Aircraft navigators, radio operators and fitters need a guarded hand lamp that carries its own lead. They use it to read charts at night and to look into dark bays. It plugs into the aircraft's 12 V two-pin socket and must be worked with one hand, either flashed briefly or left on. Its light must not reach the eyes of the crew. It also has to hang from a 10 mm rail or a 3 mm cord, and the user must be able to change the bulb without tools. The lead is often put away damp, and the lamp gets knocked about in a locker.

It is a service store issued with every aircraft: a middle-priced product, made to last and be repaired. The maker is a metal pressing shop with a small moulding section. The volume pays for press tools and small moulds, but assembly is by hand at the bench.

| Target or limit | Value |
|---|---|
| Yearly volume | 10,000 |
| Bulb, from stores | 12 V, 6 W, BA15d cap |
| Aircraft socket | two 4 mm pins, 12.7 mm apart |
| Lead, from stores | two-core braided flex, 4.5 mm thick |
| Reach of the lead | at least 3 m |
| Time to put the lead away | at most 1 minute |
| Stowed size, plug aside | at most 70 mm across and 250 mm long |
| Mass with lead and plug | at most 350 g |
| Pull on the lead | 50 N |
| Hand load on whatever stows the lead | 40 N |
| Pull on the lamp when hung | 25 N |
| Thumb force to light it | at most 15 N |
| Screening | at least half the circle, aimed any way |

**Design reasoning**

**What the brief asks of the layout**

The lead is the largest thing to house. At 4.5 mm square per turn, 3 m fills 4.5² × 3,000 = 60,750 mm³. The current is only 6 W / 12 V = 0.5 A, so the switch can be small. The hard loads are the 50 N pull on the lead and a careless 40 N on whatever winds it.

**Where the lead goes, and what turns**

1. **The reel is inside the grip.** A separate drum at the 70 mm limit would need about 18 mm of winding length and would fit. But it adds a second casing and leaves the grip empty, in a lamp where mass is already tight. A 53 mm aluminium tube, 51.8 mm inside, serves as both grip and reel housing.

2. **Bulb, holder, switch and reel turn together.** A fixed bulb would need two sliding contacts between reel and holder. Here the wires turn with the reel, so every wire joint is soldered or screwed. The body, guard and shade stand still, so winding does not move the aim of the light.

3. **A brass tube is the spindle.** It is 12.7 mm outside, which suits a stock lampholder with a 1/2 in × 26 entry. The flex winds straight onto it: 3.6 m in four layers and 36 turns. The last layer reaches a radius of 21.5 + 2.25 = 23.75 mm, which is 2.15 mm inside the bore and 0.25 mm inside the flex guide.

4. **The flex enters through a slot as long as the reel.** A short hole would heap the turns opposite it. The slot is lined with a nylon guide that has an opening of 66 × 8 mm and round edges. Ten more slots let a damp braid dry and, with the feed slot, remove about 4,390 mm² × 0.6 mm of aluminium, or 7 g.

**Winding in, and hanging up**

5. **Hand crank, not a spring.** A rewind spring would have to store 36 turns. It would also need a ratchet and take winding length. The crank's grip stands 45.5 mm from the axis. A greased wave washer, loaded to 15 N, keeps the reel from overrunning. At a friction coefficient of 0.15 its drag is about 15 × 0.15 × (8.75 + 6.8) = 35 N·mm, or 2 to 4 N on the flex.

6. **The crank is also the hanger.** One hook of 2.5 mm C45 swings 90° on a pin in a zinc hub. Square to the axis it is the crank. In line with the axis its crook lies 1.5 mm from the centre line, so the lamp hangs nearly plumb. Two leaf springs press on a lobe at the hook's heel and snap it to either stop. At 40 N the bending moment at the pivot is 40 × 29.5 = 1,180 N·mm. On a 6 × 2.5 mm shank that is 189 MPa. The grip lies 33 mm off the shank's middle line, so twist adds 40 × 33 / (0.256 × 6 × 2.5²) = 138 MPa of shear. Together, by von Mises, they come to about 304 MPa, so the hook is hardened.

7. **A dog-point screw carries the torque.** The torque is 40 × 45.5 = 1,820 N·mm, or 287 N at the tube's surface. On the 2.5 mm dog this is 58 MPa in shear.

8. **The cord grip takes the pull.** Two phenolic halves squeeze the 4.5 mm flex to 3.6 mm. Each has a 4 mm peg in the spindle wall, so 50 N puts 2 MPa of shear on the pegs and none on the solder.

**One button for a flash or a steady light**

9. **Push to flash, push and twist to stay on.** A slide switch on the body would need sliding contacts to the turning reel. A button on the axis turns with it. Its stop pin runs in an L-slot in the spindle: 4 mm of stroke, 40° of twist, then a notch that holds it at 3 mm.

10. **A cone between two springy strips closes the circuit.** It touches after 2 mm and wipes as it goes in. The return spring gives 5.6 N at rest and 9.1 N fully pressed (0.86 N/mm over 6.5 and 10.5 mm).

**Guarding and aiming the light**

11. **The guard is one pressed cross.** Four separate wires would have to be joined at the crown and each given a foot. A blank of 1.75 mm S355 gives crown, four straps and feet in one piece. At 1.2 mm the feet would let go at 11 to 19 N with the ring released. Stiffness grows with the cube of the thickness, (1.75 / 1.2)³ = 3.1 times, which makes it 34 to 59 N. Sprung 1.25 mm out over the bead, a 54 mm strap bends at 3 × 210,000 × 1.75 × 1.25 / (2 × 54²) = 236 MPa, below the steel's 355. The feet spring over a bead on the body, and an open wire ring locks them. Slide the ring towards the eye and the guard pulls off for a bulb change.

12. **The shade turns inside the guard.** With a fixed shade, a hung lamp could only be aimed by turning all of it. This one has a window of about 140° and is turned by a finger between the straps. The guard's sloping shoulders clamp its flange.

**How each piece is made**

- Body: soft aluminium 5754 sheet 0.6 mm, pierced flat, rolled and seam welded between two rows of slots, then beaded and flared.
- End plates: the same sheet, drawn, with flanged collars as bearings. The base plate is curled onto the body. Body and end plates are painted, but the collars stay bare.
- Shade: soft aluminium 5754 0.5 mm, drawn in three stages, so its wall tapers. The window is cut after drawing.
- Guard: blanked and formed, then the groove and toes are closed in.
- Eye: blanked S235, soft enough to rivet.
- Hook: blanked C45, drilled, hardened. Leaf springs: blanked from hard strip.
- Spindle: brass C360, turned, milled and drilled.
- Hub: zinc die casting with draft, its fork open along the pull.
- Flex guide: injection moulded PA6, with windows behind its barbs.
- Button, contact block, cord grip: compression moulded phenolic without undercuts. The bridge is moulded into the button, and the contacts into their block.
- Contacts: blanked phosphor bronze. Bridge: headed brass. Both are silver plated.
- Ring and return spring: coiled spring wire.
- Bought: lampholder, bulb, plug, flex, washers, pins, screws and nuts.

**Order of assembly**

1. Curl the base plate onto the body, paint the two and snap in the flex guide.
2. Lead the flex into the spindle, solder the contacts outside the tube, and slide in their block.
3. Add the return spring, button and stop pin. Screw the cord grip round spindle and flex.
4. Add the head plate, wave washer and lampholder, then wire and test.
5. Pass the flex out through the guide, lower the reel into the body, and add the thrust washer.
6. Build hub, hook and leaf springs, slide the hub over the button, and drive the set screw.
7. Fit bulb and shade. Rivet the eye to the guard, spring the guard on, and push the ring home.
8. Wire the plug, wind in the flex, and test both switch positions.

**Check against the brief**

| Target | Verdict |
|---|---|
| Volume and cost | tooling suits 10,000 a year; not costed |
| Bulb, socket, lead | met with stock parts: BA15d holder, 4 mm pins 12.7 mm apart, 4.5 mm flex |
| Reach 3 m | met, 3.6 m |
| Put away in 1 minute | to be tested; 36 turns |
| 70 × 250 mm | met, 60.5 × 220 mm with the hook in line |
| Mass 350 g | to be tested; about 240 g estimated, plus 3.6 m × 28 g/m = 101 g of flex, makes 341 g. Body, end plates and shade are aluminium, as steel would add about 14,500 mm³ × 5.15 mg/mm³ = 75 g and miss the limit by 66 g. The 9 g in hand is little for an estimate, so the lamp must be weighed; dents, the body's weld, and wear and damp corrosion at the collars are to be tested |
| Lead pull 50 N | pegs met, 2 MPa against phenolic's 40 MPa or so in tension; hold on the braid to be tested |
| Hand load 40 N | to be tested; about 304 MPa in the hook from bending and twist, and its hardness has still to be specified |
| Pull when hung 25 N | to be tested; the guard should hold over 100 N with its ring home. On the hook, the leaf springs' estimated 95 N·mm gives way at 95 / 14.5 = 6.6 N, and the lamp then hangs aslant but stays on the rail. The crook's centre, 40 mm out from the pivot and 14.5 mm aside, is in line with a pull along the lamp after arctan(14.5 / 40) = 20°, short of the 45° at which the hook snaps over |
| Thumb force 15 N | to be tested; spring 9.1 N at most, plus contact friction |
| Worked with one hand | to be tested; only the reel's drag holds the spindle against the twist that locks the button |
| Screening | met, about 220°, any direction; the clamp's hold is to be tested |
| Rail, cord | met: 17 mm crook, 3.5 mm eye |
| Bulb change without tools | to be tested |
| Made to last and be repaired | the reel lifts out once plug, guard, shade and hub are off, but the base plate is curled on for good; life of switch and leaf springs to be tested |

These weak spots stay open. The extra 0.6 m of flex costs about 17 g, and can be cut if the lamp proves too heavy. The hook never folds away and always stands out from the base; the buyer must be asked whether that suits the locker. The ring must be pushed home after a bulb change. If that is forgotten, a pull could drop the lamp on someone, so the feet alone must hold 25 N on top of the lamp's weight, or 28 N. They should let go at 34 to 59 N; if they fall short, the toes must reach further under the bead. That hold, the pull for a bulb change, and whether the straps spring back after it, have to be tested. The flex lies evenly only if the user lets it run along the slot, so a carelessly wound lead must be tried for rubbing on the guide. Nothing is sealed, so switch and holder must be tried with the lead put away damp.

design.py (build123d, millimetres) builds the pieces and their assembly, and ends with product, the parts list, where each made piece names the folder of its shop programs. Its other words: bodies: what moves as one, the first standing still; joins: how the copies of a body hold; joints: a tree, each at 0 in the pose drawn; after: joints that move first; holds_by: the pair that keeps a setting, or hand, or load; loose: taken away before the rest moves; lifted: off the floor for this move; flexible: thin and springy; stops: copies that meet at the end of a range; springs: their two ends; cables: drawn only; order: each copy with the way it comes from, and how far; show: about six seconds of the product at work; stands: false if it is held, hung or bolted down; set: formed after fitting; comes_out: pulls right out; bends: pressed aside as the other moves; carries: the load of its use; yearly: how many are made in a year; spec: the ratings, loads, sizes and flows of such a product; turn: leaves its place by turning.

FILE: design.py
"""Aircraft inspection hand lamp, 12 V, with a flex reel and a push switch in its grip."""
from math import acos, atan2, cos, degrees, pi, radians, sin, sqrt, tan

from build123d import *


# Body and end plates
SHEET, BODY_D, BASE_D, HEAD_Z = 0.6, 53, 58, 96
SEAM, FLARE, CURL = 2.7, 50, 262  # width of the base's seam; angles of the body's flare and of the plate's curl over it
BEAD_R, BEAD = 1.2, 290  # the body's rolled bead: outer radius (one thickness inside) and angle
SLOTS, SLOT_L, SLOT_W, SLOT_ZS, SLOT_TURN = 6, 31, 12.5, (29, 68.5), -16
BASE_FLOOR, BASE_LEAN, DISH_R = 14, 10, 2.5  # the base's dish: outer face, taper of its wall, corner
HEAD_FLOOR, HEAD_PLAY = 89, 0.1  # the head plate's outer face, and its play a side in the body
BEARING_D, COLLAR_H, COLLAR_R = 12.95, 2.2, 1  # greased

# Flex guide in the feed slot, which takes the place of one row of slots at the back
GUIDE_RS, GUIDE_W, GUIDE_LAP, GUIDE_PLAY, GUIDE_EDGE = (24, 28), 8, 2.5, 0.2, 1.5  # GUIDE_W: the opening
BARB, BARB_L, BARB_PITCH, BARB_WINDOW = 0.5, 8, 18, 1

# Cage, ring and eye
STRAP_T, STRAP_W = 1.75, 6  # thick enough for the feet to hold the lamp without the ring
CROWN_Z, CROWN_R, CROWN_W, ROOT_R = 155, 16.5, 28, 8
NECK_D, SEAT_R, SHOULDER, FOOT_R, TOE, TOE_L, TOE_R = 54, 2.25, 55, 2.6, 50, 1.1, 1.2
HUMP, HUMP_R, RAMP = 0.4, 3, 18  # each strap swells above the ring's groove: height, radius and flank
RING_WIRE = 2.5
RING_ARC, RING_TURN, RING_PRELOAD = 354, -27, 0.8  # open at the back, and wound so much smaller in radius than it sits
EYE_D, EYE_HOLE, EYE_T, EYE_FOOT, EYE_H, EYE_TURN = 8, 3.5, 2, 7, 5, -25
TANG_W, TANG_PLAY, TANG_HEAD, TANG_SPREAD = 4, 0.25, 0.6, 0.6

# Shade
SHADE_T, SHADE_Z, SHADE_R, SHADE_TAPER, FLANGE_D, FLANGE_R = 0.5, 151.5, 18.5, 8, 54.2, 1.5
WINDOW, WINDOW_R = [(8, 105), (5.5, 145)], 6  # the window's edge as (x, z)

# Spindle and washers
TUBE_D, TUBE_BORE, SWITCH_BORE, TUBE_CHAMFER = 12.7, 9.4, 10, 0.3
THREAD_PITCH, THREAD_L, THREAD_CHAMFER = 25.4 / 26, 7, 0.7  # 1/2 in x 26 lampholder thread
ENTRY_D, ENTRY_Z = 6.5, 78  # the flex's way in
WASHER_D, WASHER_BORE, WASHER_T, WAVE_D, WAVE_BORE, WAVE_GAP = 19, 13, 1.5, 19.5, 15.5, 3

# Cord grip: two like halves, pegged to the spindle, whose throat squeezes the flex by a fifth
CLAMP_R, CLAMP_NOSE, CLAMP_L, CLAMP_BORE, THROAT_D, BELL_R = 9.8, 13.5, 18, 12.8, 3.6, 4
PEG_D, PEG_L, PEG_PLAY = 4, 1.5, 0.1
BOLT_D, BOLT_L, BOLT_HEAD, BOLT_HOLE, BOLT_X, BOLT_PITCH, BOLT_SEAT = 2.5, 12, (5, 2.1), 2.9, 9.5, 10.4, 4.5
NUT_AF, NUT_T, NUT_PLAY = 5, 2, 0.2

HUB_Z, HUB_D, HUB_BORE, HUB_L, NOSE_D, NOSE_R, DRAFT = 3.8, 21, 12.75, 8, 16.5, 0.3, 2
FORK_W, FORK_L, FORK_PLAY, PAD_W, PAD_FROM, REST_FROM, REST_TO = 10.5, 9, 0.4, 8, 7.5, 6.2, 8.2
PIVOT_X, PIVOT_D, PIVOT_L, PIVOT_PLAY = 16, 2.5, 10, 0.2
HOOK_T, HOOK_W, SHANK_L, CROOK_R, GRIP_R, GRIP_L, GRIP_D = 2.5, 6, 40, 11.5, 4.5, 5.5, 7
HEEL, CAM, CAM_R = 4, 4.5, 1.25  # radius of the heel; lever and radius of its lobe
LEAVES, LEAF_T, LEAF_DS, TONGUE_W, TONGUE_X, LEAF_PRELOAD = 2, 0.8, (17.2, 38), 8, 22, 0.8
LEAF_SCREW_X, LEAF_SCREW_D, LEAF_SCREW_L, LEAF_SCREW_HEAD = -12, 3, 8, (5.6, 2.4)
SCREW_Z, SCREW_D, SCREW_PITCH, SCREW_L, SCREW_PAD, DOG_D, DOG_L = -1.3, 4, 0.7, 6, 11.5, 2.5, 1.2
DRILL_PLAY = 0.05  # of a pin in a drilled hole

# Switch: it closes after 2 mm, and locks on at 3
STROKE, TWIST, DETENT, GATE_W = 4, 40, 0.5, 2.5
PIN_D, PIN_L, PIN_Z, PIN_REACH = 2, 8, -1, 6
BUTTON_Z, BUTTON_D, BUTTON_T, BUTTON_R, FLUTES, FLUTE_R = -8.5, 12.5, 5, 2, 12, 1  # the head passes through bearing and hub
STEM_D, STEM_L, STEM_DRAFT, SPIGOT_D, SPIGOT_L = 9.85, 14, 0.5, 7.2, 2.5
BRIDGE_D, BRIDGE_L, BRIDGE_TIP, BRIDGE_CONE, SHANK_D, SHANK_IN, GROOVE_D, GROOVE_ZS = 4, 6.5, 1.5, 2, 3, 5, 2.5, (-3.4, -2)
CONTACT_T, CONTACT_W, CONTACT_L, CONTACT_Z, CONTACT_GAP = 0.4, 2.5, 30.5, 15.5, 2.8
CONTACT_HOLE, CONTACT_HOLES = 1, (18, 22, 29)
BLOCK_D, BLOCK_Z, BLOCK_L = 9.85, 40, 10  # BLOCK_Z: the shoulder in the spindle
SPRING_D, SPRING_WIRE, SPRING_COILS, SPRING_FREE = 9.2, 0.8, 8, 31

# Bought electrical parts
CAP_D, CAP_L, CAP_PIN, CAP_PIN_Z, CAP_SPAN, CAP_TURN, POLE_Y = 15.2, 22, 2, 6.5, 17.4, 30, 3.3  # BA15d cap
GLOBE_D, GLOBE_Z = 19, 27.5
HOLDER_D, HOLDER_L, HOLDER_THREAD, HOLDER_INSERT, HOLDER_CONTACT, TERMINAL_Z = 22, 31, 6.5, (12, 18), 20, 9.5
PLUG_D, PLUG_L, PLUG_PIN, PLUG_PITCH, PLUG_AT = 25, 24, (4, 15), 12.7, (76, 48)
FLEX_D = 4.5
CORE_D = 1.6
# Turns wound so far, radius and z of the flex: 3.6 m in four layers, of the 5 m that would fit wound close. Drawn as even helices
WINDING = [(0.25, 12.1, ENTRY_Z), (0.8, 12.1, 66.5), (1.5, 8.6, 62), (8, 8.6, 17), (8.5, 12.9, 17), (15, 12.9, 62), (15.5, 17.2, 62),
           (21.5, 17.2, 17), (22, 21.5, 17), (35.875, 21.5, 79.5)]

FEED_Z, FEED_L = sum(SLOT_ZS) / 2, SLOT_ZS[1] - SLOT_ZS[0] + SLOT_L
ROWS = [[(FEED_Z, FEED_L)], *[[(z, SLOT_L) for z in SLOT_ZS]] * (SLOTS - 1)]  # middle and length of each row's slots
BODY_R, BORE_R, CURL_R = (BODY_D - SHEET) / 2, BODY_D / 2 - SHEET, (SEAM - SHEET) / 2
FLARE_R = ((BASE_D - SEAM) / 2 - BODY_R - (CURL_R - SHEET) * cos(radians(FLARE))) / (1 - cos(radians(FLARE)))
FLARE_AT = Vector(BODY_R + FLARE_R, SEAM / 2 + (FLARE_R - CURL_R + SHEET) * sin(radians(FLARE)))
BEAD_AT = Vector(BORE_R + BEAD_R, HEAD_Z - SHEET - BEAD_R)
NOSE_L = BASE_FLOOR + SHEET / 2 - COLLAR_H - WASHER_T - HUB_Z
PIVOT_Z = HUB_Z + LEAF_PRELOAD - CAM - CAM_R
HOLDER_Z = HEAD_FLOOR + WAVE_GAP
TUBE_ZS = (HUB_Z - HUB_L, HOLDER_Z + HOLDER_THREAD)
SPRING_Z, SEAT_Z = BUTTON_Z + STEM_L, BLOCK_Z - BLOCK_L
BRIDGE_Z = SPRING_Z + SPIGOT_L
RING_R = (NECK_D + RING_WIRE) / 2
GATE_Y, GATE_SLACK = (TUBE_D + SWITCH_BORE) / 4 * sin(radians(TWIST / 2)), (GATE_W - PIN_D) / 2
# The L-slot's middle line as (y, z): rest, pressed, twisted, locked
GATE = [(-GATE_Y, PIN_Z + GATE_SLACK), (-GATE_Y, PIN_Z + STROKE - GATE_SLACK), (GATE_Y, PIN_Z + STROKE - GATE_SLACK), (GATE_Y, PIN_Z + STROKE - GATE_SLACK - DETENT)]
FROM_BASE, FROM_TOP, FROM_LEFT = (Align.CENTER, Align.CENTER, Align.MIN), (Align.CENTER, Align.CENTER, Align.MAX), (Align.MIN, Align.CENTER)


def radial(radius, angle):
    return Vector(radius * cos(radians(angle)), radius * sin(radians(angle)))


def bent(start, heading, *moves):
    """A line of straights (length) and bends (radius, degrees to the left)."""
    at, way = Vector(start), radial(1, heading)
    with BuildLine() as line:
        for move in moves:
            step = JernArc(at, way, *move) if isinstance(move, tuple) else Line(at, at + way * move)
            at, way = step @ 1, step % 1
    return line.wire()


def shell(line, thickness):
    """Sheet metal turned about z from its middle line in (r, z)."""
    with BuildPart() as part:
        with BuildSketch(Plane.XZ):
            trace(line, thickness)
        revolve(axis=Axis.Z)
    return part.part


def body_line():
    curl = BEAD_R - SHEET / 2
    return bent(BEAD_AT + radial(curl, 180 - BEAD), 270 - BEAD, (curl, BEAD), BEAD_AT.Y - FLARE_AT.Y, (FLARE_R, FLARE))


def make_body(line=None):
    """Rolled tube, welded at the back between two rows of slots; beaded at the head, and flared under the base plate's curl."""
    with BuildPart() as body:
        add(shell(line or body_line(), SHEET))
        for k, row in enumerate(ROWS):
            with BuildSketch(Plane.YZ.rotated((0, 0, 360 / SLOTS * k))):
                for z, length in row:
                    with Locations((0, z)):
                        SlotOverall(length, SLOT_W, rotation=90)
            extrude(amount=BASE_D, mode=Mode.SUBTRACT)
    return body.part


def plate_line(floor, out, lean, top, *rim):
    """Bearing collar, floor, wall up to top, and rim of an end plate. Its outer face and its collar look along out * z, away from the flex."""
    floor, collar = floor - out * SHEET / 2, (BEARING_D + SHEET) / 2
    wall = (abs(top.Y - floor) - DISH_R * (1 - sin(radians(lean)))) / cos(radians(lean))
    flat = top.X - wall * sin(radians(lean)) - DISH_R * cos(radians(lean)) - collar - COLLAR_R
    return bent((collar, floor + out * COLLAR_H), -out * 90, COLLAR_H - COLLAR_R, (COLLAR_R, out * 90), flat, (DISH_R, out * (90 - lean)), wall, *rim)


def base_line(curl=CURL):
    """What isn't curled stays straight."""
    skirt, seat = [radians(CURL - curl) * CURL_R] if curl < CURL else [], FLARE_R + SHEET
    return plate_line(BASE_FLOOR, -1, BASE_LEAN, FLARE_AT - radial(seat, BASE_LEAN), (seat, FLARE - BASE_LEAN), (CURL_R, curl), *skirt)


def head_line(flange=FLANGE_D):
    top, lip = Vector(BORE_R - HEAD_PLAY - SHEET / 2, BEAD_AT.Y), BEAD_R + SHEET / 2
    return plate_line(HEAD_FLOOR, 1, 0, top, (lip, -90), flange / 2 - top.X - lip)


def make_base_plate(curl=CURL):
    return shell(base_line(curl), SHEET)


def make_head_plate():
    """A lid in the body's mouth, held on the bead by the wave washer and the cage. It lifts out with the wired reel."""
    return shell(head_line(), SHEET)


BARB_Y, BARB_Z = (SLOT_W - GUIDE_PLAY) / 2, sqrt(BORE_R ** 2 - (SLOT_W / 2 + BARB) ** 2)
BARBS = [Rot(0, 0, a) * Pos(k * BARB_PITCH, BARB_Y, BARB_Z) for a in (0, 180) for k in (-1, 0, 1)]


def barb_windows():
    """Through them the mould reaches the barbs' backs."""
    with BuildPart() as windows:
        with Locations(*BARBS):
            Box(BARB_L, BARB_WINDOW, GUIDE_RS[1] - BARB_Z, align=(Align.CENTER, Align.MIN, Align.MIN))
    return windows.part


def make_flex_guide():
    """Lines the feed slot with round edges; the flex runs to and fro along it and fills the reel. The body's axis is x."""
    low, high = GUIDE_RS
    with BuildPart() as guide:
        with BuildSketch(Plane.XY.offset(low)):
            SlotOverall(FEED_L + 2 * GUIDE_LAP, SLOT_W + 2 * GUIDE_LAP)
        extrude(amount=high - low, taper=DRAFT)
        fillet(guide.edges().group_by(Axis.Z)[-1], 1)
        Cylinder(BODY_D / 2, 2 * FEED_L, rotation=(0, 90, 0), mode=Mode.SUBTRACT)
        with BuildSketch(Plane.XY.offset(low)):
            SlotOverall(FEED_L - GUIDE_PLAY, SLOT_W - GUIDE_PLAY)
        extrude(amount=high - low)
        with BuildSketch():
            SlotOverall(FEED_L - SLOT_W + GUIDE_W, GUIDE_W)
        extrude(amount=high, mode=Mode.SUBTRACT)
        ends = guide.faces().filter_by(Plane.XY)
        fillet([edge for face in ends for edge in face.inner_wires()[0].edges()], GUIDE_EDGE)
        tip = BARB + GUIDE_PLAY / 2
        with BuildSketch(*[Plane(place * Plane.YZ.location) for place in BARBS]):
            Polygon((0, 0), (0, low - BARB_Z), (tip, -0.2), (tip, 0), align=None)
        extrude(amount=BARB_L / 2, both=True)
        add(barb_windows(), mode=Mode.SUBTRACT)
    return guide.part


def foot_centre():
    """The toe bears under the bead and the shoulder on the edge of the shade's flange, so that the foot wedges them together."""
    toe, shoulder, inside = radial(1, -TOE), radial(1, SHOULDER), FOOT_R - STRAP_T / 2
    a, b = toe.dot(BEAD_AT) + BEAD_R - inside, shoulder.dot(Vector(FLANGE_D / 2, HEAD_Z + SHADE_T)) - inside
    return Vector(a * shoulder.Y - b * toe.Y, b * toe.X - a * shoulder.X) / toe.cross(shoulder).Z


FOOT, NECK_R = foot_centre(), (NECK_D - STRAP_T) / 2
AXIS_H = FOOT.X + FOOT_R + STRAP_T / 2
SHOULDER_L = (FOOT.X + FOOT_R * cos(radians(SHOULDER)) - NECK_R - SEAT_R * (1 - cos(radians(SHOULDER)))) / sin(radians(SHOULDER))
RING_Z = FOOT.Y + (FOOT_R + SEAT_R) * sin(radians(SHOULDER)) + SHOULDER_L * cos(radians(SHOULDER))
RAMP_L = (HUMP - (SEAT_R + HUMP_R) * (1 - cos(radians(RAMP)))) / sin(radians(RAMP))
HUMP_Z = RING_Z + (SEAT_R + HUMP_R) * sin(radians(RAMP)) + RAMP_L * cos(radians(RAMP))


def cage_line(closed=True):
    """Crown, tapered strap, hump, groove for the ring, shoulder, and foot round the bead. Until it is closed it has no undercut."""
    top = CROWN_Z - STRAP_T / 2
    span = Vector(NECK_R + HUMP - HUMP_R, HUMP_Z) - Vector(EYE_FOOT / 2, top - CROWN_R)
    taper = degrees(atan2(span.Y, span.X) + acos((CROWN_R - HUMP_R) / span.length))
    groove = [(HUMP_R, -RAMP), RAMP_L, (SEAT_R, RAMP)] if closed else [RAMP_L + radians(RAMP) * (HUMP_R + SEAT_R)]
    foot = [(FOOT_R, -SHOULDER - TOE), TOE_L] if closed else [(FOOT_R, -SHOULDER), TOE_L + radians(TOE) * FOOT_R]
    return bent((0, top), 0, EYE_FOOT / 2, (CROWN_R, taper - 90), sqrt(span.length ** 2 - (CROWN_R - HUMP_R) ** 2), (HUMP_R, -taper),
                *groove, (SEAT_R, SHOULDER), SHOULDER_L, *foot)


def cross(span, trim=0):
    """Four straps that spread from an eight-sided crown."""
    with BuildSketch() as sketch:
        Rectangle(span, STRAP_W + 2 * trim)
        Rectangle(STRAP_W + 2 * trim, span)
        Rectangle(CROWN_W + 2 * trim, CROWN_W + 2 * trim, rotation=45)
        fillet(sketch.vertices().sort_by_distance((0, 0, 0))[:8], ROOT_R)
    return sketch.sketch


def make_cage(closed=True):
    """Its feet spring over the bead. The ring presses them in: the toes bear under the bead, the shoulders on the shade's flange."""
    with BuildPart() as cage:
        add(shell(cage_line(closed), STRAP_T))
        extrude(cross(2 * BASE_D), amount=2 * CROWN_Z, mode=Mode.INTERSECT)
        tips = cage.part.bounding_box().min.Z
        for side in (Plane.XZ, Plane.YZ):  # round the corners of the feet
            with BuildSketch(side):
                with Locations((0, tips)):
                    Rectangle(STRAP_W + 1, 2 * TOE_R)
                    RectangleRounded(STRAP_W + 0.02, 10, TOE_R, align=(Align.CENTER, Align.MIN), mode=Mode.SUBTRACT)
            extrude(amount=BASE_D, both=True, mode=Mode.SUBTRACT)
        with Locations((0, 0, CROWN_Z)):
            Box(EYE_T + TANG_PLAY, TANG_W + TANG_PLAY, 4 * STRAP_T, rotation=(0, 0, EYE_TURN), mode=Mode.SUBTRACT)
    return cage.part


def make_ring():
    """Spring wire: it presses each strap inward with 13 N, and takes about 30 N to push over the humps."""
    with BuildPart() as ring:
        with BuildSketch(Plane.XZ):
            with Locations((RING_R, 0)):
                Circle(RING_WIRE / 2)
        revolve(axis=Axis.Z, revolution_arc=RING_ARC)
    return ring.part


def eye_outline(tang):
    with BuildSketch() as sketch:
        with Locations((0, EYE_H)):
            Circle(EYE_D / 2)
        Rectangle(EYE_FOOT, EYE_H, align=(Align.CENTER, Align.MIN))
        Rectangle(TANG_W, tang, align=(Align.CENTER, Align.MAX))
        with Locations((0, EYE_H)):
            Circle(EYE_HOLE / 2, mode=Mode.SUBTRACT)
    return sketch.sketch


def make_eye():
    with BuildPart() as eye:
        extrude(Plane.YZ * eye_outline(STRAP_T), amount=EYE_T / 2, both=True)
        with BuildSketch(Plane.XY.offset(-STRAP_T)):  # the tang's end, riveted over
            RectangleRounded(EYE_T + 2 * TANG_SPREAD, TANG_W + 2 * TANG_SPREAD, TANG_SPREAD)
        extrude(amount=-TANG_HEAD)
    return eye.part


def shade_line(flange=FLANGE_D):
    dome = ((0, SHADE_Z - SHADE_T / 2), 0, (SHADE_R - SHADE_T / 2, SHADE_TAPER - 90))
    knee, lean = bent(*dome) @ 1, radians(SHADE_TAPER)
    wall = (knee.Y - HEAD_Z - SHADE_T / 2 - FLANGE_R * (1 - sin(lean))) / cos(lean)
    return bent(*dome, wall, (FLANGE_R, 90 - SHADE_TAPER), flange / 2 - knee.X - wall * sin(lean) - FLANGE_R * cos(lean))


def make_shade():
    """Its flange lies on the head plate, clamped there by the ring through the cage's shoulders, so it stays where it is turned."""
    with BuildPart() as shade:
        add(shell(shade_line(), SHADE_T))
        with BuildSketch(Plane.XZ) as window:
            Polygon(*[(BASE_D, z) for _, z in WINDOW], *WINDOW[::-1], align=None)
            fillet(window.vertices(), WINDOW_R)
        extrude(amount=BASE_D, both=True, mode=Mode.SUBTRACT)
    return shade.part


def gate():
    """The L-slot for the stop pin, with a notch in which the return spring holds the switch on."""
    with BuildSketch() as sketch:
        for a, b in zip(GATE, GATE[1:]):
            SlotCenterPoint((Vector(a) + Vector(b)) / 2, b, GATE_W)
    return sketch.sketch


def make_spindle():
    start, end = TUBE_ZS
    with BuildPart() as spindle:
        with Locations((0, 0, start)):
            Cylinder(TUBE_D / 2, end - start, align=FROM_BASE)
            chamfer(spindle.edges().sort_by(Axis.Z)[0], TUBE_CHAMFER)
            chamfer(spindle.edges().sort_by(Axis.Z)[-1], THREAD_CHAMFER)
            Cylinder(TUBE_BORE / 2, end - start, align=FROM_BASE, mode=Mode.SUBTRACT)
            Cylinder(SWITCH_BORE / 2, BLOCK_Z - start, align=FROM_BASE, mode=Mode.SUBTRACT)
        with BuildSketch(Plane.XZ):  # takes the set screw's dog
            with Locations((0, SCREW_Z)):
                Circle((DOG_D + DRILL_PLAY) / 2)
        extrude(amount=-TUBE_D, mode=Mode.SUBTRACT)
        with Locations(Plane.XZ * Pos(0, ENTRY_Z)):  # takes the cord grip's pegs
            Hole((PEG_D + PEG_PLAY) / 2)
        with BuildSketch(Plane.YZ):
            add(gate())
            with Locations((0, ENTRY_Z)):
                Circle(ENTRY_D / 2)
        extrude(amount=TUBE_D, mode=Mode.SUBTRACT)
    return spindle.part


def cord_grip_block():
    with BuildPart() as block:
        with BuildSketch():
            with Locations((-CLAMP_R, 0)):
                Rectangle(CLAMP_R + CLAMP_NOSE, CLAMP_L, align=FROM_LEFT)
        extrude(amount=CLAMP_R, taper=DRAFT / 2)
        for side, radius in ((0, CLAMP_R - 0.5), (-1, BELL_R)):
            fillet(block.edges().filter_by(Axis.Y).group_by(Axis.Z)[-1].sort_by(Axis.X)[side], radius)
        fillet(block.edges().filter_by(lambda edge: abs(edge.center().Y) > 1 and edge.center().Z > 0.01), 0.8)
    return block.part


BOLTS = [(BOLT_X, side * BOLT_PITCH / 2) for side in (-1, 1)]


def nut_pockets():
    with BuildPart() as pockets:
        with BuildSketch(Plane.XY.offset(BOLT_SEAT)):
            with Locations(*BOLTS):
                RegularPolygon((NUT_AF + NUT_PLAY) / 2, 6, major_radius=False)
        extrude(amount=CLAMP_R - BOLT_SEAT, taper=-DRAFT / 2)
    return pockets.part

def make_cord_grip():
    """One half; the spindle lies along y. Paid out, the flex pulls straight on the throat; wound in, it bends round the bell mouth."""
    with BuildPart() as grip:
        add(cord_grip_block())
        Cylinder(CLAMP_BORE / 2, CLAMP_L, rotation=(90, 0, 0), mode=Mode.SUBTRACT)
        with Locations((0, 0, CLAMP_BORE / 2 - PEG_L)):
            Cylinder(PEG_D / 2, 2 * PEG_L, align=FROM_BASE)
        with BuildSketch():
            Rectangle(CLAMP_NOSE, THROAT_D / 2 + BELL_R, align=Align.MIN)
            with Locations((CLAMP_NOSE + 0.1, THROAT_D / 2)):
                RectangleRounded(2 * CLAMP_NOSE, 4 * BELL_R, BELL_R, align=(Align.MAX, Align.MIN), mode=Mode.SUBTRACT)
        revolve(axis=Axis.X, mode=Mode.SUBTRACT)
        with Locations(*BOLTS):
            Hole(BOLT_HOLE / 2)
        add(nut_pockets(), mode=Mode.SUBTRACT)
    return grip.part

def make_hub(drilled=True):
    """Die casting; z = 0 is the leaf spring's seat, and the nose bears on the thrust washer.
    The hook stops on the fork's floor and on the rest that closes the fork's end."""
    pivot, gap, slope = PIVOT_Z - HUB_Z, HOOK_T + FORK_PLAY, tan(radians(DRAFT / 2))
    floor = PIVOT_X - HOOK_W + FORK_L * slope
    with BuildPart() as hub:
        with BuildSketch():
            Circle(HUB_D / 2)
            with Locations((-LEAF_DS[1] / 2, 0)):
                RectangleRounded(LEAF_DS[1] / 2, PAD_W, 1, align=FROM_LEFT)
        extrude(amount=-HUB_L, taper=DRAFT)
        with BuildSketch():  # fork, and pad for the set screw
            with Locations((PAD_FROM, 0)):
                RectangleRounded(PIVOT_X + REST_TO - PAD_FROM, FORK_W, 1, align=FROM_LEFT)
            with Locations((0, (PAD_FROM + SCREW_PAD) / 2)):
                RectangleRounded(PAD_W + 0.5, SCREW_PAD - PAD_FROM, 1)
        extrude(amount=-FORK_L, taper=DRAFT)
        with BuildSketch():
            Circle(NOSE_D / 2)
        extrude(amount=NOSE_L, taper=DRAFT)
        fillet(hub.faces().filter_by(Plane.XY).sort_by(Axis.Z)[-2].inner_wires()[0].edges(), NOSE_R)
        with BuildSketch():
            with Locations((floor, 0)):
                Rectangle(PIVOT_X + REST_FROM - floor, gap, align=FROM_LEFT)
        extrude(amount=-FORK_L, taper=-DRAFT / 2, mode=Mode.SUBTRACT)
        with BuildSketch(Plane.XY.offset(pivot)):
            with Locations((PIVOT_X, 0)):
                Rectangle(2 * REST_TO, gap - 2 * pivot * slope, align=FROM_LEFT)
        extrude(amount=-FORK_L, taper=-DRAFT / 2, mode=Mode.SUBTRACT)
        if drilled:
            Hole(HUB_BORE / 2)
            with Locations((LEAF_SCREW_X, 0)):
                Hole(LEAF_SCREW_D / 2)
            with Locations(Plane.XZ * Pos(PIVOT_X, pivot)):
                Hole(PIVOT_D / 2)
            with BuildSketch(Plane.XZ):
                with Locations((0, SCREW_Z - HUB_Z)):
                    Circle(SCREW_D / 2)
            extrude(amount=-HUB_D, mode=Mode.SUBTRACT)
    return hub.part


def hook_outline():
    """About its pivot. The heel's lobe lies 45 degrees off dead centre at each end of the swing, so the leaves press the hook onto either stop."""
    root, lobe = Vector(HEEL / 2, -HOOK_W), Vector(-CAM, CAM)
    flanks = [135 + side * degrees(acos((HEEL - CAM_R) / lobe.length)) for side in (-1, 1)]
    line = bent((root.X, -HOOK_W / 2), 0, SHANK_L - root.X, (CROOK_R, -180), HOOK_W, (GRIP_R, 90), GRIP_L)
    with BuildSketch() as sketch:
        Circle(HEEL)
        with Locations(lobe):
            Circle(CAM_R)
        Polygon(radial(HEEL, flanks[0]), *[lobe + radial(CAM_R, a) for a in flanks], radial(HEEL, flanks[1]), align=None)
        Polygon((0, 0), radial(HEEL, degrees(atan2(root.Y, root.X) - acos(HEEL / root.length))), root, (root.X, 0), align=None)
        trace(line, HOOK_W)
        with Locations(line @ 1):
            Circle(GRIP_D / 2)
        fillet(sketch.vertices().sort_by_distance((HEEL, 0, 0))[0], HOOK_T / 2)
    return sketch.sketch


def make_hook():
    with BuildPart() as hook:
        extrude(hook_outline(), amount=HOOK_T)
        Hole((PIVOT_D + PIVOT_PLAY) / 2)
    return hook.part


def make_leaf_spring():
    """Two are screwed to the hub's far end, pass round the nose and press on the hook's heel. Drawn flat: the heel lifts them by LEAF_PRELOAD.
    Together they hold the crank with 240 N mm and the hanger with 95; the lamp's weight, with all its flex, asks 50."""
    with BuildPart() as leaf:
        with BuildSketch() as sketch:
            Circle(LEAF_DS[1] / 2)
            RectangleRounded(TONGUE_X, TONGUE_W, 1, align=FROM_LEFT)
            fillet(sketch.vertices().filter_by(lambda v: abs(v.Y) > 1).group_by(Axis.X)[0], 2)
            Circle(LEAF_DS[0] / 2, mode=Mode.SUBTRACT)
            with Locations((LEAF_SCREW_X, 0)):
                Circle(LEAF_SCREW_D / 2 + 0.2, mode=Mode.SUBTRACT)
        extrude(amount=LEAF_T)
    return leaf.part


BRIDGE = [(0, -SHANK_IN), (SHANK_D / 2, -SHANK_IN), (SHANK_D / 2, 0), (BRIDGE_D / 2, 0), (BRIDGE_D / 2, BRIDGE_L - BRIDGE_CONE), (BRIDGE_TIP / 2, BRIDGE_L), (0, BRIDGE_L)]


def make_bridge():
    with BuildPart() as bridge:
        with BuildSketch(Plane.XZ):
            Polygon(*BRIDGE, align=None)
            with Locations((GROOVE_D / 2, GROOVE_ZS[0])):
                Rectangle(SHANK_D, GROOVE_ZS[1] - GROOVE_ZS[0], align=Align.MIN, mode=Mode.SUBTRACT)
        revolve(axis=Axis.Z)
    return bridge.part


def make_button(drilled=True):
    """Fluted head and stem, moulded round the bridge; z = 0 is the head's underside."""
    with BuildPart() as button:
        with BuildSketch():
            Circle(BUTTON_D / 2)
        extrude(amount=-BUTTON_T, taper=DRAFT)
        fillet(button.edges().sort_by(Axis.Z)[0], BUTTON_R)
        with BuildSketch():
            with PolarLocations((BUTTON_D + FLUTE_R) / 2, FLUTES):
                Circle(FLUTE_R)
        extrude(amount=-BUTTON_T, taper=-DRAFT, mode=Mode.SUBTRACT)
        with BuildSketch():
            Circle(STEM_D / 2)
        extrude(amount=STEM_L, taper=STEM_DRAFT)
        with BuildSketch(Plane.XY.offset(STEM_L)):
            Circle(SPIGOT_D / 2)
        extrude(amount=SPIGOT_L, taper=DRAFT)
        add(Pos(0, 0, BRIDGE_Z - BUTTON_Z) * make_bridge(), mode=Mode.SUBTRACT)
        if drilled:
            with BuildSketch(Plane.YZ.offset(PIN_REACH - PIN_L)):
                with Locations((0, PIN_Z - BUTTON_Z)):
                    Circle((PIN_D + DRILL_PLAY) / 2)
            extrude(amount=PIN_L, mode=Mode.SUBTRACT)
    return button.part


def make_contact():
    """Two holes key it in the block, and the third takes the wire."""
    with BuildPart() as contact:
        with BuildSketch():
            RectangleRounded(CONTACT_W, CONTACT_L, 0.6, align=(Align.CENTER, Align.MIN))
            with Locations(*[(0, y) for y in CONTACT_HOLES]):
                Circle(CONTACT_HOLE / 2, mode=Mode.SUBTRACT)
        extrude(amount=CONTACT_T)
    return contact.part


CONTACTS = [Rot(0, 0, a) * Pos(0, -CONTACT_GAP / 2, CONTACT_Z - BLOCK_Z) * Rot(90, 0, 0) for a in (0, 180)]


def make_contact_block(inserts=True):
    """Moulded round both contacts; z = 0 is the face that the return spring holds on the spindle's shoulder."""
    with BuildPart() as block:
        with BuildSketch():
            Circle(BLOCK_D / 2)
        extrude(amount=-BLOCK_L, taper=STEM_DRAFT)
        with BuildSketch(Plane.XY.offset(-BLOCK_L)):
            Circle(SPIGOT_D / 2)
        extrude(amount=-SPIGOT_L, taper=DRAFT)
        if inserts:
            add([place * make_contact() for place in CONTACTS], mode=Mode.SUBTRACT)
    return block.part


def tube(outside, bore, length):
    with BuildPart() as part:
        Cylinder(outside / 2, length, align=FROM_BASE)
        Hole(bore / 2)
    return part.part


def make_return_spring():
    return tube(SPRING_D, SPRING_D - 2 * SPRING_WIRE, SEAT_Z - SPRING_Z)


def dowel(d, length):
    with BuildPart() as pin:
        Cylinder(d / 2, length, align=FROM_BASE)
        chamfer(pin.edges().filter_by(GeomType.CIRCLE), d / 10)
    return pin.part


def make_set_screw():
    with BuildPart() as screw:
        Cylinder(SCREW_D / 2, SCREW_L - DOG_L, align=FROM_TOP)
        chamfer(screw.edges().sort_by(Axis.Z)[0], SCREW_PITCH * 0.7)
        Cylinder(DOG_D / 2, SCREW_L, align=FROM_TOP)
        with BuildSketch():
            RegularPolygon(SCREW_D / 4, 6, major_radius=False)
        extrude(amount=-SCREW_D / 2, mode=Mode.SUBTRACT)
    return screw.part


def pan_screw(d, length, head):
    with BuildPart() as screw:
        Cylinder(head[0] / 2, head[1], align=FROM_BASE)
        fillet(screw.edges().sort_by(Axis.Z)[-1], 1)
        Cylinder(d / 2, length, align=FROM_TOP)
        with Locations((0, 0, head[1])):
            Box(d, 0.6, 2, mode=Mode.SUBTRACT)
            Box(0.6, d, 2, mode=Mode.SUBTRACT)
    return screw.part


def make_grip_nut():
    with BuildPart() as nut:
        with BuildSketch():
            RegularPolygon(NUT_AF / 2, 6, major_radius=False)
        extrude(amount=NUT_T)
        Hole(BOLT_D / 2)
    return nut.part


def make_lampholder():
    """Back cap with a 1/2 in x 26 entry, locking ring, insert with two terminals and plungers, and BA15d shell."""
    (back, front), bore, slot, pins = HOLDER_INSERT, CAP_D / 2 + 0.1, CAP_PIN + 0.4, HOLDER_CONTACT + CAP_PIN_Z - 0.2
    with BuildPart() as holder:
        Cylinder(HOLDER_D / 2, back, align=FROM_BASE)
        Cylinder(CAP_SPAN / 2, HOLDER_L, align=FROM_BASE)
        with Locations((0, 0, back)):
            Cylinder(HOLDER_D / 2 + 1, 4, align=FROM_BASE)
        for radius, start, end in ((TUBE_D / 2, 0, HOLDER_THREAD), (TUBE_BORE / 2, 0, back), (CAP_SPAN / 2, HOLDER_THREAD + 1, back), (bore, front, HOLDER_L)):
            with Locations((0, 0, start)):
                Cylinder(radius, end - start, align=FROM_BASE, mode=Mode.SUBTRACT)
        with Locations((0, POLE_Y, TERMINAL_Z), (0, -POLE_Y, TERMINAL_Z)):
            Cylinder(1.5, HOLDER_CONTACT - TERMINAL_Z, align=FROM_BASE)
        for a in (0, 180):  # bayonet slots: way in, cross leg, and the recess in which the plungers hold the pin
            for turn, top in ((a - CAP_TURN, HOLDER_L), (a, pins)):
                with BuildSketch(Plane.YZ.rotated((0, 0, turn))):
                    SlotCenterPoint((0, (top + pins - DETENT) / 2), (0, top), slot)
                extrude(amount=CAP_D, mode=Mode.SUBTRACT)
            with BuildSketch(Plane.XZ.rotated((0, 0, a - CAP_TURN))):
                with Locations((bore, pins - DETENT)):
                    Rectangle(4, slot - 0.1)
            revolve(axis=Axis.Z, revolution_arc=CAP_TURN, mode=Mode.SUBTRACT)
    return holder.part


def make_bulb():
    with BuildPart() as bulb:
        with Locations((0, 0, 0.5)):
            Cylinder(CAP_D / 2, CAP_L, align=FROM_BASE)
        with Locations((0, 0, GLOBE_Z)):
            Sphere(GLOBE_D / 2)
        with Locations((0, POLE_Y), (0, -POLE_Y)):
            Cylinder(2, 0.5, align=FROM_BASE)
        with Locations((0, 0, CAP_PIN_Z)):
            Cylinder(CAP_PIN / 2, CAP_SPAN, rotation=(0, 90, 0))
    return bulb.part


def make_plug():
    """Cap with cord grip, body and two pins; the flex enters at z = 0."""
    with BuildPart() as plug:
        with BuildSketch(Plane.XZ) as section:
            Polygon((0, 0), (5, 0), (5, 5), (11, 7), (11, PLUG_L - 6), (PLUG_D / 2, PLUG_L - 6), (PLUG_D / 2, PLUG_L), (0, PLUG_L), align=None)
            fillet(section.vertices().filter_by(lambda v: v.X > 0), 0.6)
        revolve(axis=Axis.Z)
        with Locations((PLUG_PITCH / 2, 0, PLUG_L), (-PLUG_PITCH / 2, 0, PLUG_L)):
            Cylinder(PLUG_PIN[0] / 2, PLUG_PIN[1], align=FROM_BASE)
        fillet(plug.edges().group_by(Axis.Z)[-1], 1.5)
    return plug.part


def wound(turns):
    """Where the flex lies after so many turns."""
    (t0, r0, z0), (t1, r1, z1) = next(pair for pair in zip(WINDING, WINDING[1:]) if turns <= pair[1][0])
    share = (turns - t0) / (t1 - t0)
    return radial(r0 + (r1 - r0) * share, 360 * turns) + Vector(0, 0, z0 + (z1 - z0) * share)


LAMP = Plane((0, 0, AXIS_H), x_dir=(0, 1, 0), z_dir=(1, 0, 0))


def on(z, x=0, y=0):
    return LAMP.location * Pos(x, y, z)


def at(z, x=0, y=0):
    return [z, x, AXIS_H + y]


if __name__ == "__main__":
    outward, contact, leaf, grip = Rot(0, 90, 0), make_contact(), make_leaf_spring(), make_cord_grip()
    upper, lower = on(ENTRY_Z) * Rot(-90, 0, 0), on(ENTRY_Z) * Rot(90, 0, 0)
    grip_screw, grip_nut = pan_screw(BOLT_D, BOLT_L, BOLT_HEAD), make_grip_nut()
    assembly = Compound(children=[
        on(0) * Rot(0, 0, SLOT_TURN) * make_body(),  # Body-1
        on(0) * make_base_plate(),  # Base plate-1
        on(0) * make_head_plate(),  # Head plate-1
        on(FEED_Z) * Rot(0, 0, SLOT_TURN) * outward * make_flex_guide(),  # Flex guide-1
        on(0) * make_cage(),  # Cage-1
        on(RING_Z) * Rot(0, 0, RING_TURN) * make_ring(),  # Ring-1
        on(CROWN_Z) * Rot(0, 0, EYE_TURN) * make_eye(),  # Eye-1
        on(0) * make_shade(),  # Shade-1
        on(0) * make_spindle(),  # Spindle-1
        on(HUB_Z + NOSE_L) * tube(WASHER_D, WASHER_BORE, WASHER_T),  # Thrust washer-1
        on(HEAD_FLOOR) * tube(WAVE_D, WAVE_BORE, WAVE_GAP),  # Wave washer-1
        *[on(HUB_Z + k * LEAF_T) * leaf for k in range(LEAVES)],  # Leaf spring
        on(HUB_Z + LEAVES * LEAF_T, LEAF_SCREW_X) * pan_screw(LEAF_SCREW_D, LEAF_SCREW_L, LEAF_SCREW_HEAD),  # Leaf screw-1
        on(HUB_Z) * make_hub(),  # Hub-1
        on(SCREW_Z, 0, TUBE_D / 2 + SCREW_L - DOG_L) * Rot(-90, 0, 0) * make_set_screw(),  # Set screw-1
        on(PIVOT_Z, PIVOT_X, HOOK_T / 2) * Rot(90, 0, 0) * make_hook(),  # Hook-1
        on(PIVOT_Z, PIVOT_X, PIVOT_L / 2) * Rot(90, 0, 0) * tube(PIVOT_D, PIVOT_D - 1, PIVOT_L),  # Pivot pin-1
        on(BUTTON_Z) * Rot(0, 0, -TWIST / 2) * make_button(),  # Button-1
        on(BRIDGE_Z) * make_bridge(),  # Bridge-1
        on(PIN_Z) * Rot(0, 0, -TWIST / 2) * Pos(PIN_REACH - PIN_L, 0, 0) * outward * dowel(PIN_D, PIN_L),  # Stop pin-1
        on(SPRING_Z) * make_return_spring(),  # Return spring-1
        on(BLOCK_Z) * make_contact_block(),  # Contact block-1
        *[on(BLOCK_Z) * place * contact for place in CONTACTS],  # Contact
        on(HOLDER_Z) * make_lampholder(),  # Lampholder-1
        on(HOLDER_Z + HOLDER_CONTACT) * make_bulb(),  # Bulb-1
        *[half * grip for half in (upper, lower)],  # Cord grip
        *[upper * Pos(*bolt, BOLT_SEAT) * grip_screw for bolt in BOLTS],  # Grip screw
        *[lower * Pos(*bolt, BOLT_SEAT) * grip_nut for bolt in BOLTS],  # Grip nut
        Pos(*PLUG_AT, PLUG_D / 2) * Rot(-90, 0, 0) * make_plug(),  # Plug-1
    ])

X, Y, Z, BACK, DOWN = [1, 0, 0], [0, 1, 0], [0, 0, 1], [-1, 0, 0], [0, 0, -1]
EXIT, EXIT_Z = radial(BODY_R, SLOT_TURN), WINDING[-1][2]
THROAT_X, BEND_R = CLAMP_NOSE - BELL_R, BELL_R + FLEX_D / 2
COIL = [["reel", at(p.Z, p.X, p.Y), [way.Z, way.X, way.Y]] for k in range(2, int(8 * WINDING[-1][0]) + 1)
        for p, way in [(wound(k / 8), (wound(k / 8) - wound(k / 8 - 0.001)).normalized())]]
FLEX_END, TAG_Z, TAG_Y = TUBE_BORE / 2 - 1, CONTACT_Z + CONTACT_HOLES[-1], CONTACT_GAP / 2 + CONTACT_T
FLEX_L = round(sum(pi * (r0 + r1) * (t1 - t0) for (t0, r0, _), (t1, r1, _) in zip(WINDING, WINDING[1:])), -2)
PAID_OUT = round(2 * pi * WINDING[-1][1])  # flex drawn off in the first turn
BLACK = {"material": "aluminium 5754", "finish": "black paint"}

product = {
    "name": "Aircraft inspection hand lamp with flex reel",
    "yearly": 10000,
    "pieces": {
        "Body": {"folder": "body", **BLACK},
        "Base plate": {"folder": "base_plate", **BLACK, "set": True},
        "Head plate": {"folder": "head_plate", **BLACK},
        "Flex guide": {"folder": "flex_guide", "material": "PA6", "finish": "black plastic"},
        "Cage": {"folder": "cage", "material": "structural steel S355", "finish": "blackened steel"},
        "Ring": {"folder": "ring", "material": "spring steel", "finish": "blackened steel", "flexible": True},
        "Eye": {"folder": "eye", "material": "mild steel S235", "finish": "blackened steel", "set": True},
        "Shade": {"folder": "shade", "material": "aluminium 5754", "finish": "#4b4a32 paint", "inside": "#e6e2d0 paint"},
        "Spindle": {"folder": "spindle", "material": "brass C360", "finish": "brass",
                    "threads": [{"male": True, "d": TUBE_D, "pitch": THREAD_PITCH, "from": [0, 0, TUBE_ZS[1]], "to": [0, 0, TUBE_ZS[1] - THREAD_L]}]},
        "Cord grip": {"folder": "cord_grip", "material": "bakelite", "finish": "black plastic"},
        "Hub": {"folder": "hub", "material": "zinc", "finish": "black paint"},
        "Hook": {"folder": "hook", "material": "steel C45", "finish": "blackened steel"},
        "Leaf spring": {"folder": "leaf_spring", "material": "spring steel", "finish": "blackened steel", "flexible": True},
        "Button": {"folder": "button", "material": "bakelite", "finish": "black plastic"},
        "Bridge": {"folder": "bridge", "material": "brass C260", "finish": "silver"},
        "Return spring": {"folder": "return_spring", "material": "spring steel", "finish": "steel"},
        "Contact block": {"folder": "contact_block", "material": "bakelite", "finish": "#3a2418 plastic"},
        "Contact": {"folder": "contact", "material": "phosphor bronze", "finish": "silver", "flexible": True},
        "Thrust washer": {"bought": "support washer DIN 988 13 x 19 x 1.5", "material": "steel", "finish": "steel"},
        "Wave washer": {"bought": "crest-to-crest wave spring washer 15.5 x 19.5 x 0.2, 3 turns of 3.5 waves, 10 N/mm, free height 4.5, 15 N at 3",
                        "material": "spring steel", "finish": "steel", "grams": 0.5},
        "Set screw": {"bought": "dog point set screw ISO 4028 M4 x 6 with locking patch", "material": "steel", "finish": "blackened steel",
                      "threads": [{"male": True, "d": SCREW_D, "pitch": SCREW_PITCH, "from": [0, 0, 0], "to": [0, 0, DOG_L - SCREW_L]}]},
        "Leaf screw": {"bought": "ISO7045 M3x8"},  # put in with thread lock
        "Pivot pin": {"bought": "slotted spring pin ISO 8752 2.5 x 10", "material": "spring steel", "finish": "blackened steel"},
        "Stop pin": {"bought": "ISO2338 2x8"},  # it slips into the button, and the hub covers it
        "Grip screw": {"bought": "ISO7045 M2.5x12"},
        "Grip nut": {"bought": "ISO4032 M2.5"},
        "Lampholder": {"bought": "lampholder BA15d, two sprung plungers, 1/2 in x 26 entry", "material": "brass", "finish": "brass", "grams": 22,
                       "threads": [{"male": False, "d": TUBE_D, "pitch": THREAD_PITCH, "from": [0, 0, 0], "to": [0, 0, HOLDER_THREAD]}]},
        "Bulb": {"bought": "bulb BA15d 12 V 6 W", "material": "glass", "finish": "clear", "grams": 6},
        "Plug": {"bought": "two-pin plug 12 V 5 A with cord grip", "material": "bakelite", "finish": "black plastic", "grams": 18},  # the aircraft's socket is fused
    },
    "bodies": {
        "frame": ["Body-1"],
        "reel": ["Spindle-1", "Thrust washer-1", "Wave washer-1", "Leaf spring-1", "Leaf spring-2", "Leaf screw-1", "Hub-1", "Set screw-1", "Pivot pin-1",
                 "Return spring-1", "Contact block-1", "Contact-1", "Contact-2", "Lampholder-1", "Bulb-1",
                 "Cord grip-1", "Cord grip-2", "Grip screw-1", "Grip screw-2", "Grip nut-1", "Grip nut-2"],
        "hook": ["Hook-1"],
        "button": ["Button-1", "Bridge-1", "Stop pin-1"],
        "shade": ["Shade-1"],
        "ring": ["Ring-1"],
        "plug": ["Plug-1"],
    },
    "joins": [
        ["Base plate-1", "Body-1", "crimp"], ["Flex guide-1", "Body-1", "snap"], ["Cage-1", "Body-1", "snap"], ["Eye-1", "Cage-1", "stake"],
        ["Pivot pin-1", "Hub-1", "press"], ["Button-1", "Bridge-1", "overmould"],
        ["Contact block-1", "Contact-1", "overmould"], ["Contact block-1", "Contact-2", "overmould"],
        ["Lampholder-1", "Spindle-1", "glue"],  # releasable thread lock, as the wave washer's drag would unscrew it
        ["Bulb-1", "Lampholder-1", "snap"],  # a bayonet, held by the sprung plungers
    ],

    "joints": [
        # The reel makes 36 turns, ended by the cord grip one way and by the plug the other
        {"name": "reel", "type": "hinge", "on": "frame", "moves": "reel", "at": at(0), "axis": X, "holds_by": ["Wave washer-1", "Head plate-1"], "lifted": True},
        {"name": "hook", "type": "hinge", "on": "reel", "moves": "hook", "at": at(PIVOT_Z, PIVOT_X), "axis": Z, "range": [0, 90], "holds_by": ["Leaf spring-1", "Hook-1"]},
        {"name": "button", "type": "turn-slide", "on": "reel", "moves": "button", "at": at(0), "axis": X, "range": {"slide": [0, STROKE], "turn": [0, TWIST]},
         "after": {"button.slide": STROKE}, "holds_by": ["Stop pin-1", "Spindle-1"]},
        {"name": "shade", "type": "hinge", "on": "frame", "moves": "shade", "at": at(HEAD_Z), "axis": X, "holds_by": ["Cage-1", "Shade-1"]},
        {"name": "ring", "type": "slide", "on": "frame", "moves": "ring", "at": at(RING_Z), "axis": X, "range": [0, round(CROWN_Z + EYE_H + EYE_D - RING_Z)],
         "comes_out": True, "holds_by": ["Ring-1", "Cage-1"]},
        # The plug is carried off in any direction, and its flex turns the reel
        {"name": "plug", "type": "slide", "on": "frame", "moves": "plug", "at": [*PLUG_AT, PLUG_D / 2], "axis": Y, "range": [0, FLEX_L], "loose": True},
    ],

    "stops": [
        {"joint": "hook", "at": 0, "between": ["Hook-1", "Hub-1"]}, {"joint": "hook", "at": 90, "between": ["Hook-1", "Hub-1"]},
        {"joint": "button.slide", "at": 0, "between": ["Stop pin-1", "Spindle-1"]}, {"joint": "button.slide", "at": STROKE, "between": ["Stop pin-1", "Spindle-1"]},
        {"joint": "button.turn", "at": 0, "between": ["Stop pin-1", "Spindle-1"]}, {"joint": "button.turn", "at": TWIST, "between": ["Stop pin-1", "Spindle-1"]},
        {"joint": "ring", "at": 0, "between": ["Ring-1", "Cage-1"]},
    ],
    "bends": [["Leaf spring-1", "Hook-1"], ["Leaf spring-2", "Hook-1"], ["Contact-1", "Bridge-1"], ["Contact-2", "Bridge-1"]],
    "springs": [{"copy": "Return spring-1", "from": ["reel", at(SEAT_Z)], "to": ["button", at(SPRING_Z)]}],
    "cables": [
        {"d": FLEX_D, "finish": "#3d302e fabric", "through": [  # two-core flex, 0.5 mm2: through the cord grip, round the spindle and out through the guide to the plug
            ["reel", at(ENTRY_Z, FLEX_END), Y], ["reel", at(ENTRY_Z, THROAT_X), Y], ["reel", at(ENTRY_Z, THROAT_X + BEND_R, BEND_R), Z],
            ["reel", at(ENTRY_Z, THROAT_X, 2 * BEND_R), [0, -1, 0]], *COIL, ["frame", at(EXIT_Z, EXIT.X, EXIT.Y), Y], ["plug", [*PLUG_AT, PLUG_D / 2], Y]]},
        {"d": CORE_D, "finish": "red rubber", "through": [  # live core, soldered to the first contact
            ["reel", at(ENTRY_Z, FLEX_END), [-1, -2, 0]], ["reel", at(ENTRY_Z - 6, 0, 1), BACK], ["reel", at(TAG_Z, 0, TAG_Y), BACK]]},
        {"d": CORE_D, "finish": "red rubber", "through": [  # link from the second contact to the holder
            ["reel", at(TAG_Z, 0, -TAG_Y), X], ["reel", at(ENTRY_Z, -2, -2), X], ["reel", at(HOLDER_Z + TERMINAL_Z, 0, -POLE_Y), X]]},
        {"d": CORE_D, "finish": "black rubber", "through": [  # return core to the holder
            ["reel", at(ENTRY_Z, FLEX_END), [1, -2, 0]], ["reel", at(ENTRY_Z + 6, 0, 1), X], ["reel", at(HOLDER_Z + TERMINAL_Z, 0, POLE_Y), X]]},
    ],
    "order": [
        {"put": ["Body-1"]},
        {"put": ["Base plate-1"], "from": BACK, "travel": 15},
        {"put": ["Flex guide-1"], "from": [0, cos(radians(SLOT_TURN)), sin(radians(SLOT_TURN))], "travel": 8},
        # Contacts and bridge are not pushed in: they stand in the moulds of block and button
        {"group": "contacts", "steps": [{"put": ["Contact block-1"]}, {"put": ["Contact-1", "Contact-2"], "from": X, "travel": 30}]},
        {"group": "plunger", "steps": [{"put": ["Button-1"]}, {"put": ["Bridge-1"], "from": X, "travel": 10}]},
        # The reel is wired and tested on the bench. Core and link are soldered to the contacts outside the tube, and their slack folds into it
        {"group": "wired reel", "steps": [
            {"put": ["Spindle-1"]},
            {"put": ["@contacts"], "from": BACK, "travel": 55},
            {"put": ["Return spring-1"], "from": BACK, "travel": 40},
            {"put": ["@plunger"], "from": BACK, "travel": 25},
            {"put": ["Stop pin-1"], "from": [0, cos(radians(TWIST / 2)), -sin(radians(TWIST / 2))], "travel": 10},
            {"put": ["Cord grip-1"], "from": Z, "travel": 12},
            {"put": ["Cord grip-2"], "from": DOWN, "travel": 12},
            {"put": ["Grip nut-1", "Grip nut-2"], "from": DOWN, "travel": 8},
            {"put": ["Grip screw-1", "Grip screw-2"], "from": Z, "travel": 20},
            {"put": ["Head plate-1"], "from": X, "travel": 15},
            {"put": ["Wave washer-1"], "from": X, "travel": 12},
            {"put": ["Lampholder-1"], "from": X, "travel": 12}]},  # its back cap is screwed on first, then it is wired and closed
        # The flex's free end goes first, into the body and out through the guide. Collars and washers are greased
        {"put": ["@wired reel"], "from": X, "travel": 115},
        {"put": ["Thrust washer-1"], "from": BACK, "travel": 30},
        {"group": "crank", "steps": [
            {"put": ["Hub-1"]},
            {"put": ["Hook-1"], "from": BACK, "travel": 12},
            {"put": ["Pivot pin-1"], "from": Z, "travel": 12},
            {"put": ["Leaf spring-1"], "from": X, "travel": 10},
            {"put": ["Leaf spring-2"], "from": X, "travel": 10},
            {"put": ["Leaf screw-1"], "from": X, "travel": 12}]},
        {"put": ["@crank"], "from": BACK, "travel": 30},
        {"put": ["Set screw-1"], "from": Z, "travel": 8},
        {"put": ["Bulb-1"], "turn": {"at": at(0), "axis": X, "angle": -CAP_TURN}, "from": X, "travel": 15},
        {"put": ["Shade-1"], "from": X, "travel": 60},
        {"group": "guard", "steps": [{"put": ["Cage-1"]}, {"put": ["Eye-1"], "from": X, "travel": 6}]},
        {"put": ["@guard"], "from": X, "travel": 65},
        {"put": ["Ring-1"], "from": X, "travel": 70},
        {"put": ["Plug-1"], "from": Y, "travel": 20},
    ],
    "show": [
        {"move": {"reel": 360, "plug": PAID_OUT}, "seconds": 2, "steady": True},
        {"move": {"hook": 90}, "seconds": 0.8},
        {"move": {"button.slide": STROKE}, "seconds": 0.4},
        {"light": True, "seconds": 0.3},
        {"move": {"button.turn": TWIST}, "seconds": 0.5},
        {"move": {"button.slide": STROKE - DETENT - 2 * GATE_SLACK}, "seconds": 0.2},
        {"move": {"shade": 180}, "seconds": 1.8},
    ],
    "carries": [{"on": ["Eye-1"], "newtons": 30, "way": X}],
    "stands": False,
    "spec": {
        "volts": 12, "watts": 6,
        "loads": [{"on": "Hook-1", "newtons": 50, "way": Z, "at": at(PIVOT_Z - 2 * CROOK_R - GRIP_R - GRIP_L, PIVOT_X + SHANK_L - HOOK_W - GRIP_R)},
                  {"on": "Cord grip-1", "newtons": 60, "way": Y, "at": at(ENTRY_Z, THROAT_X, THROAT_D / 2)},
                  {"joint": "button.slide", "newtons": 100}],
        "work": [{"drive": "button.slide", "by": "finger", "out": "button.slide", "travel": STROKE}],
    },
}
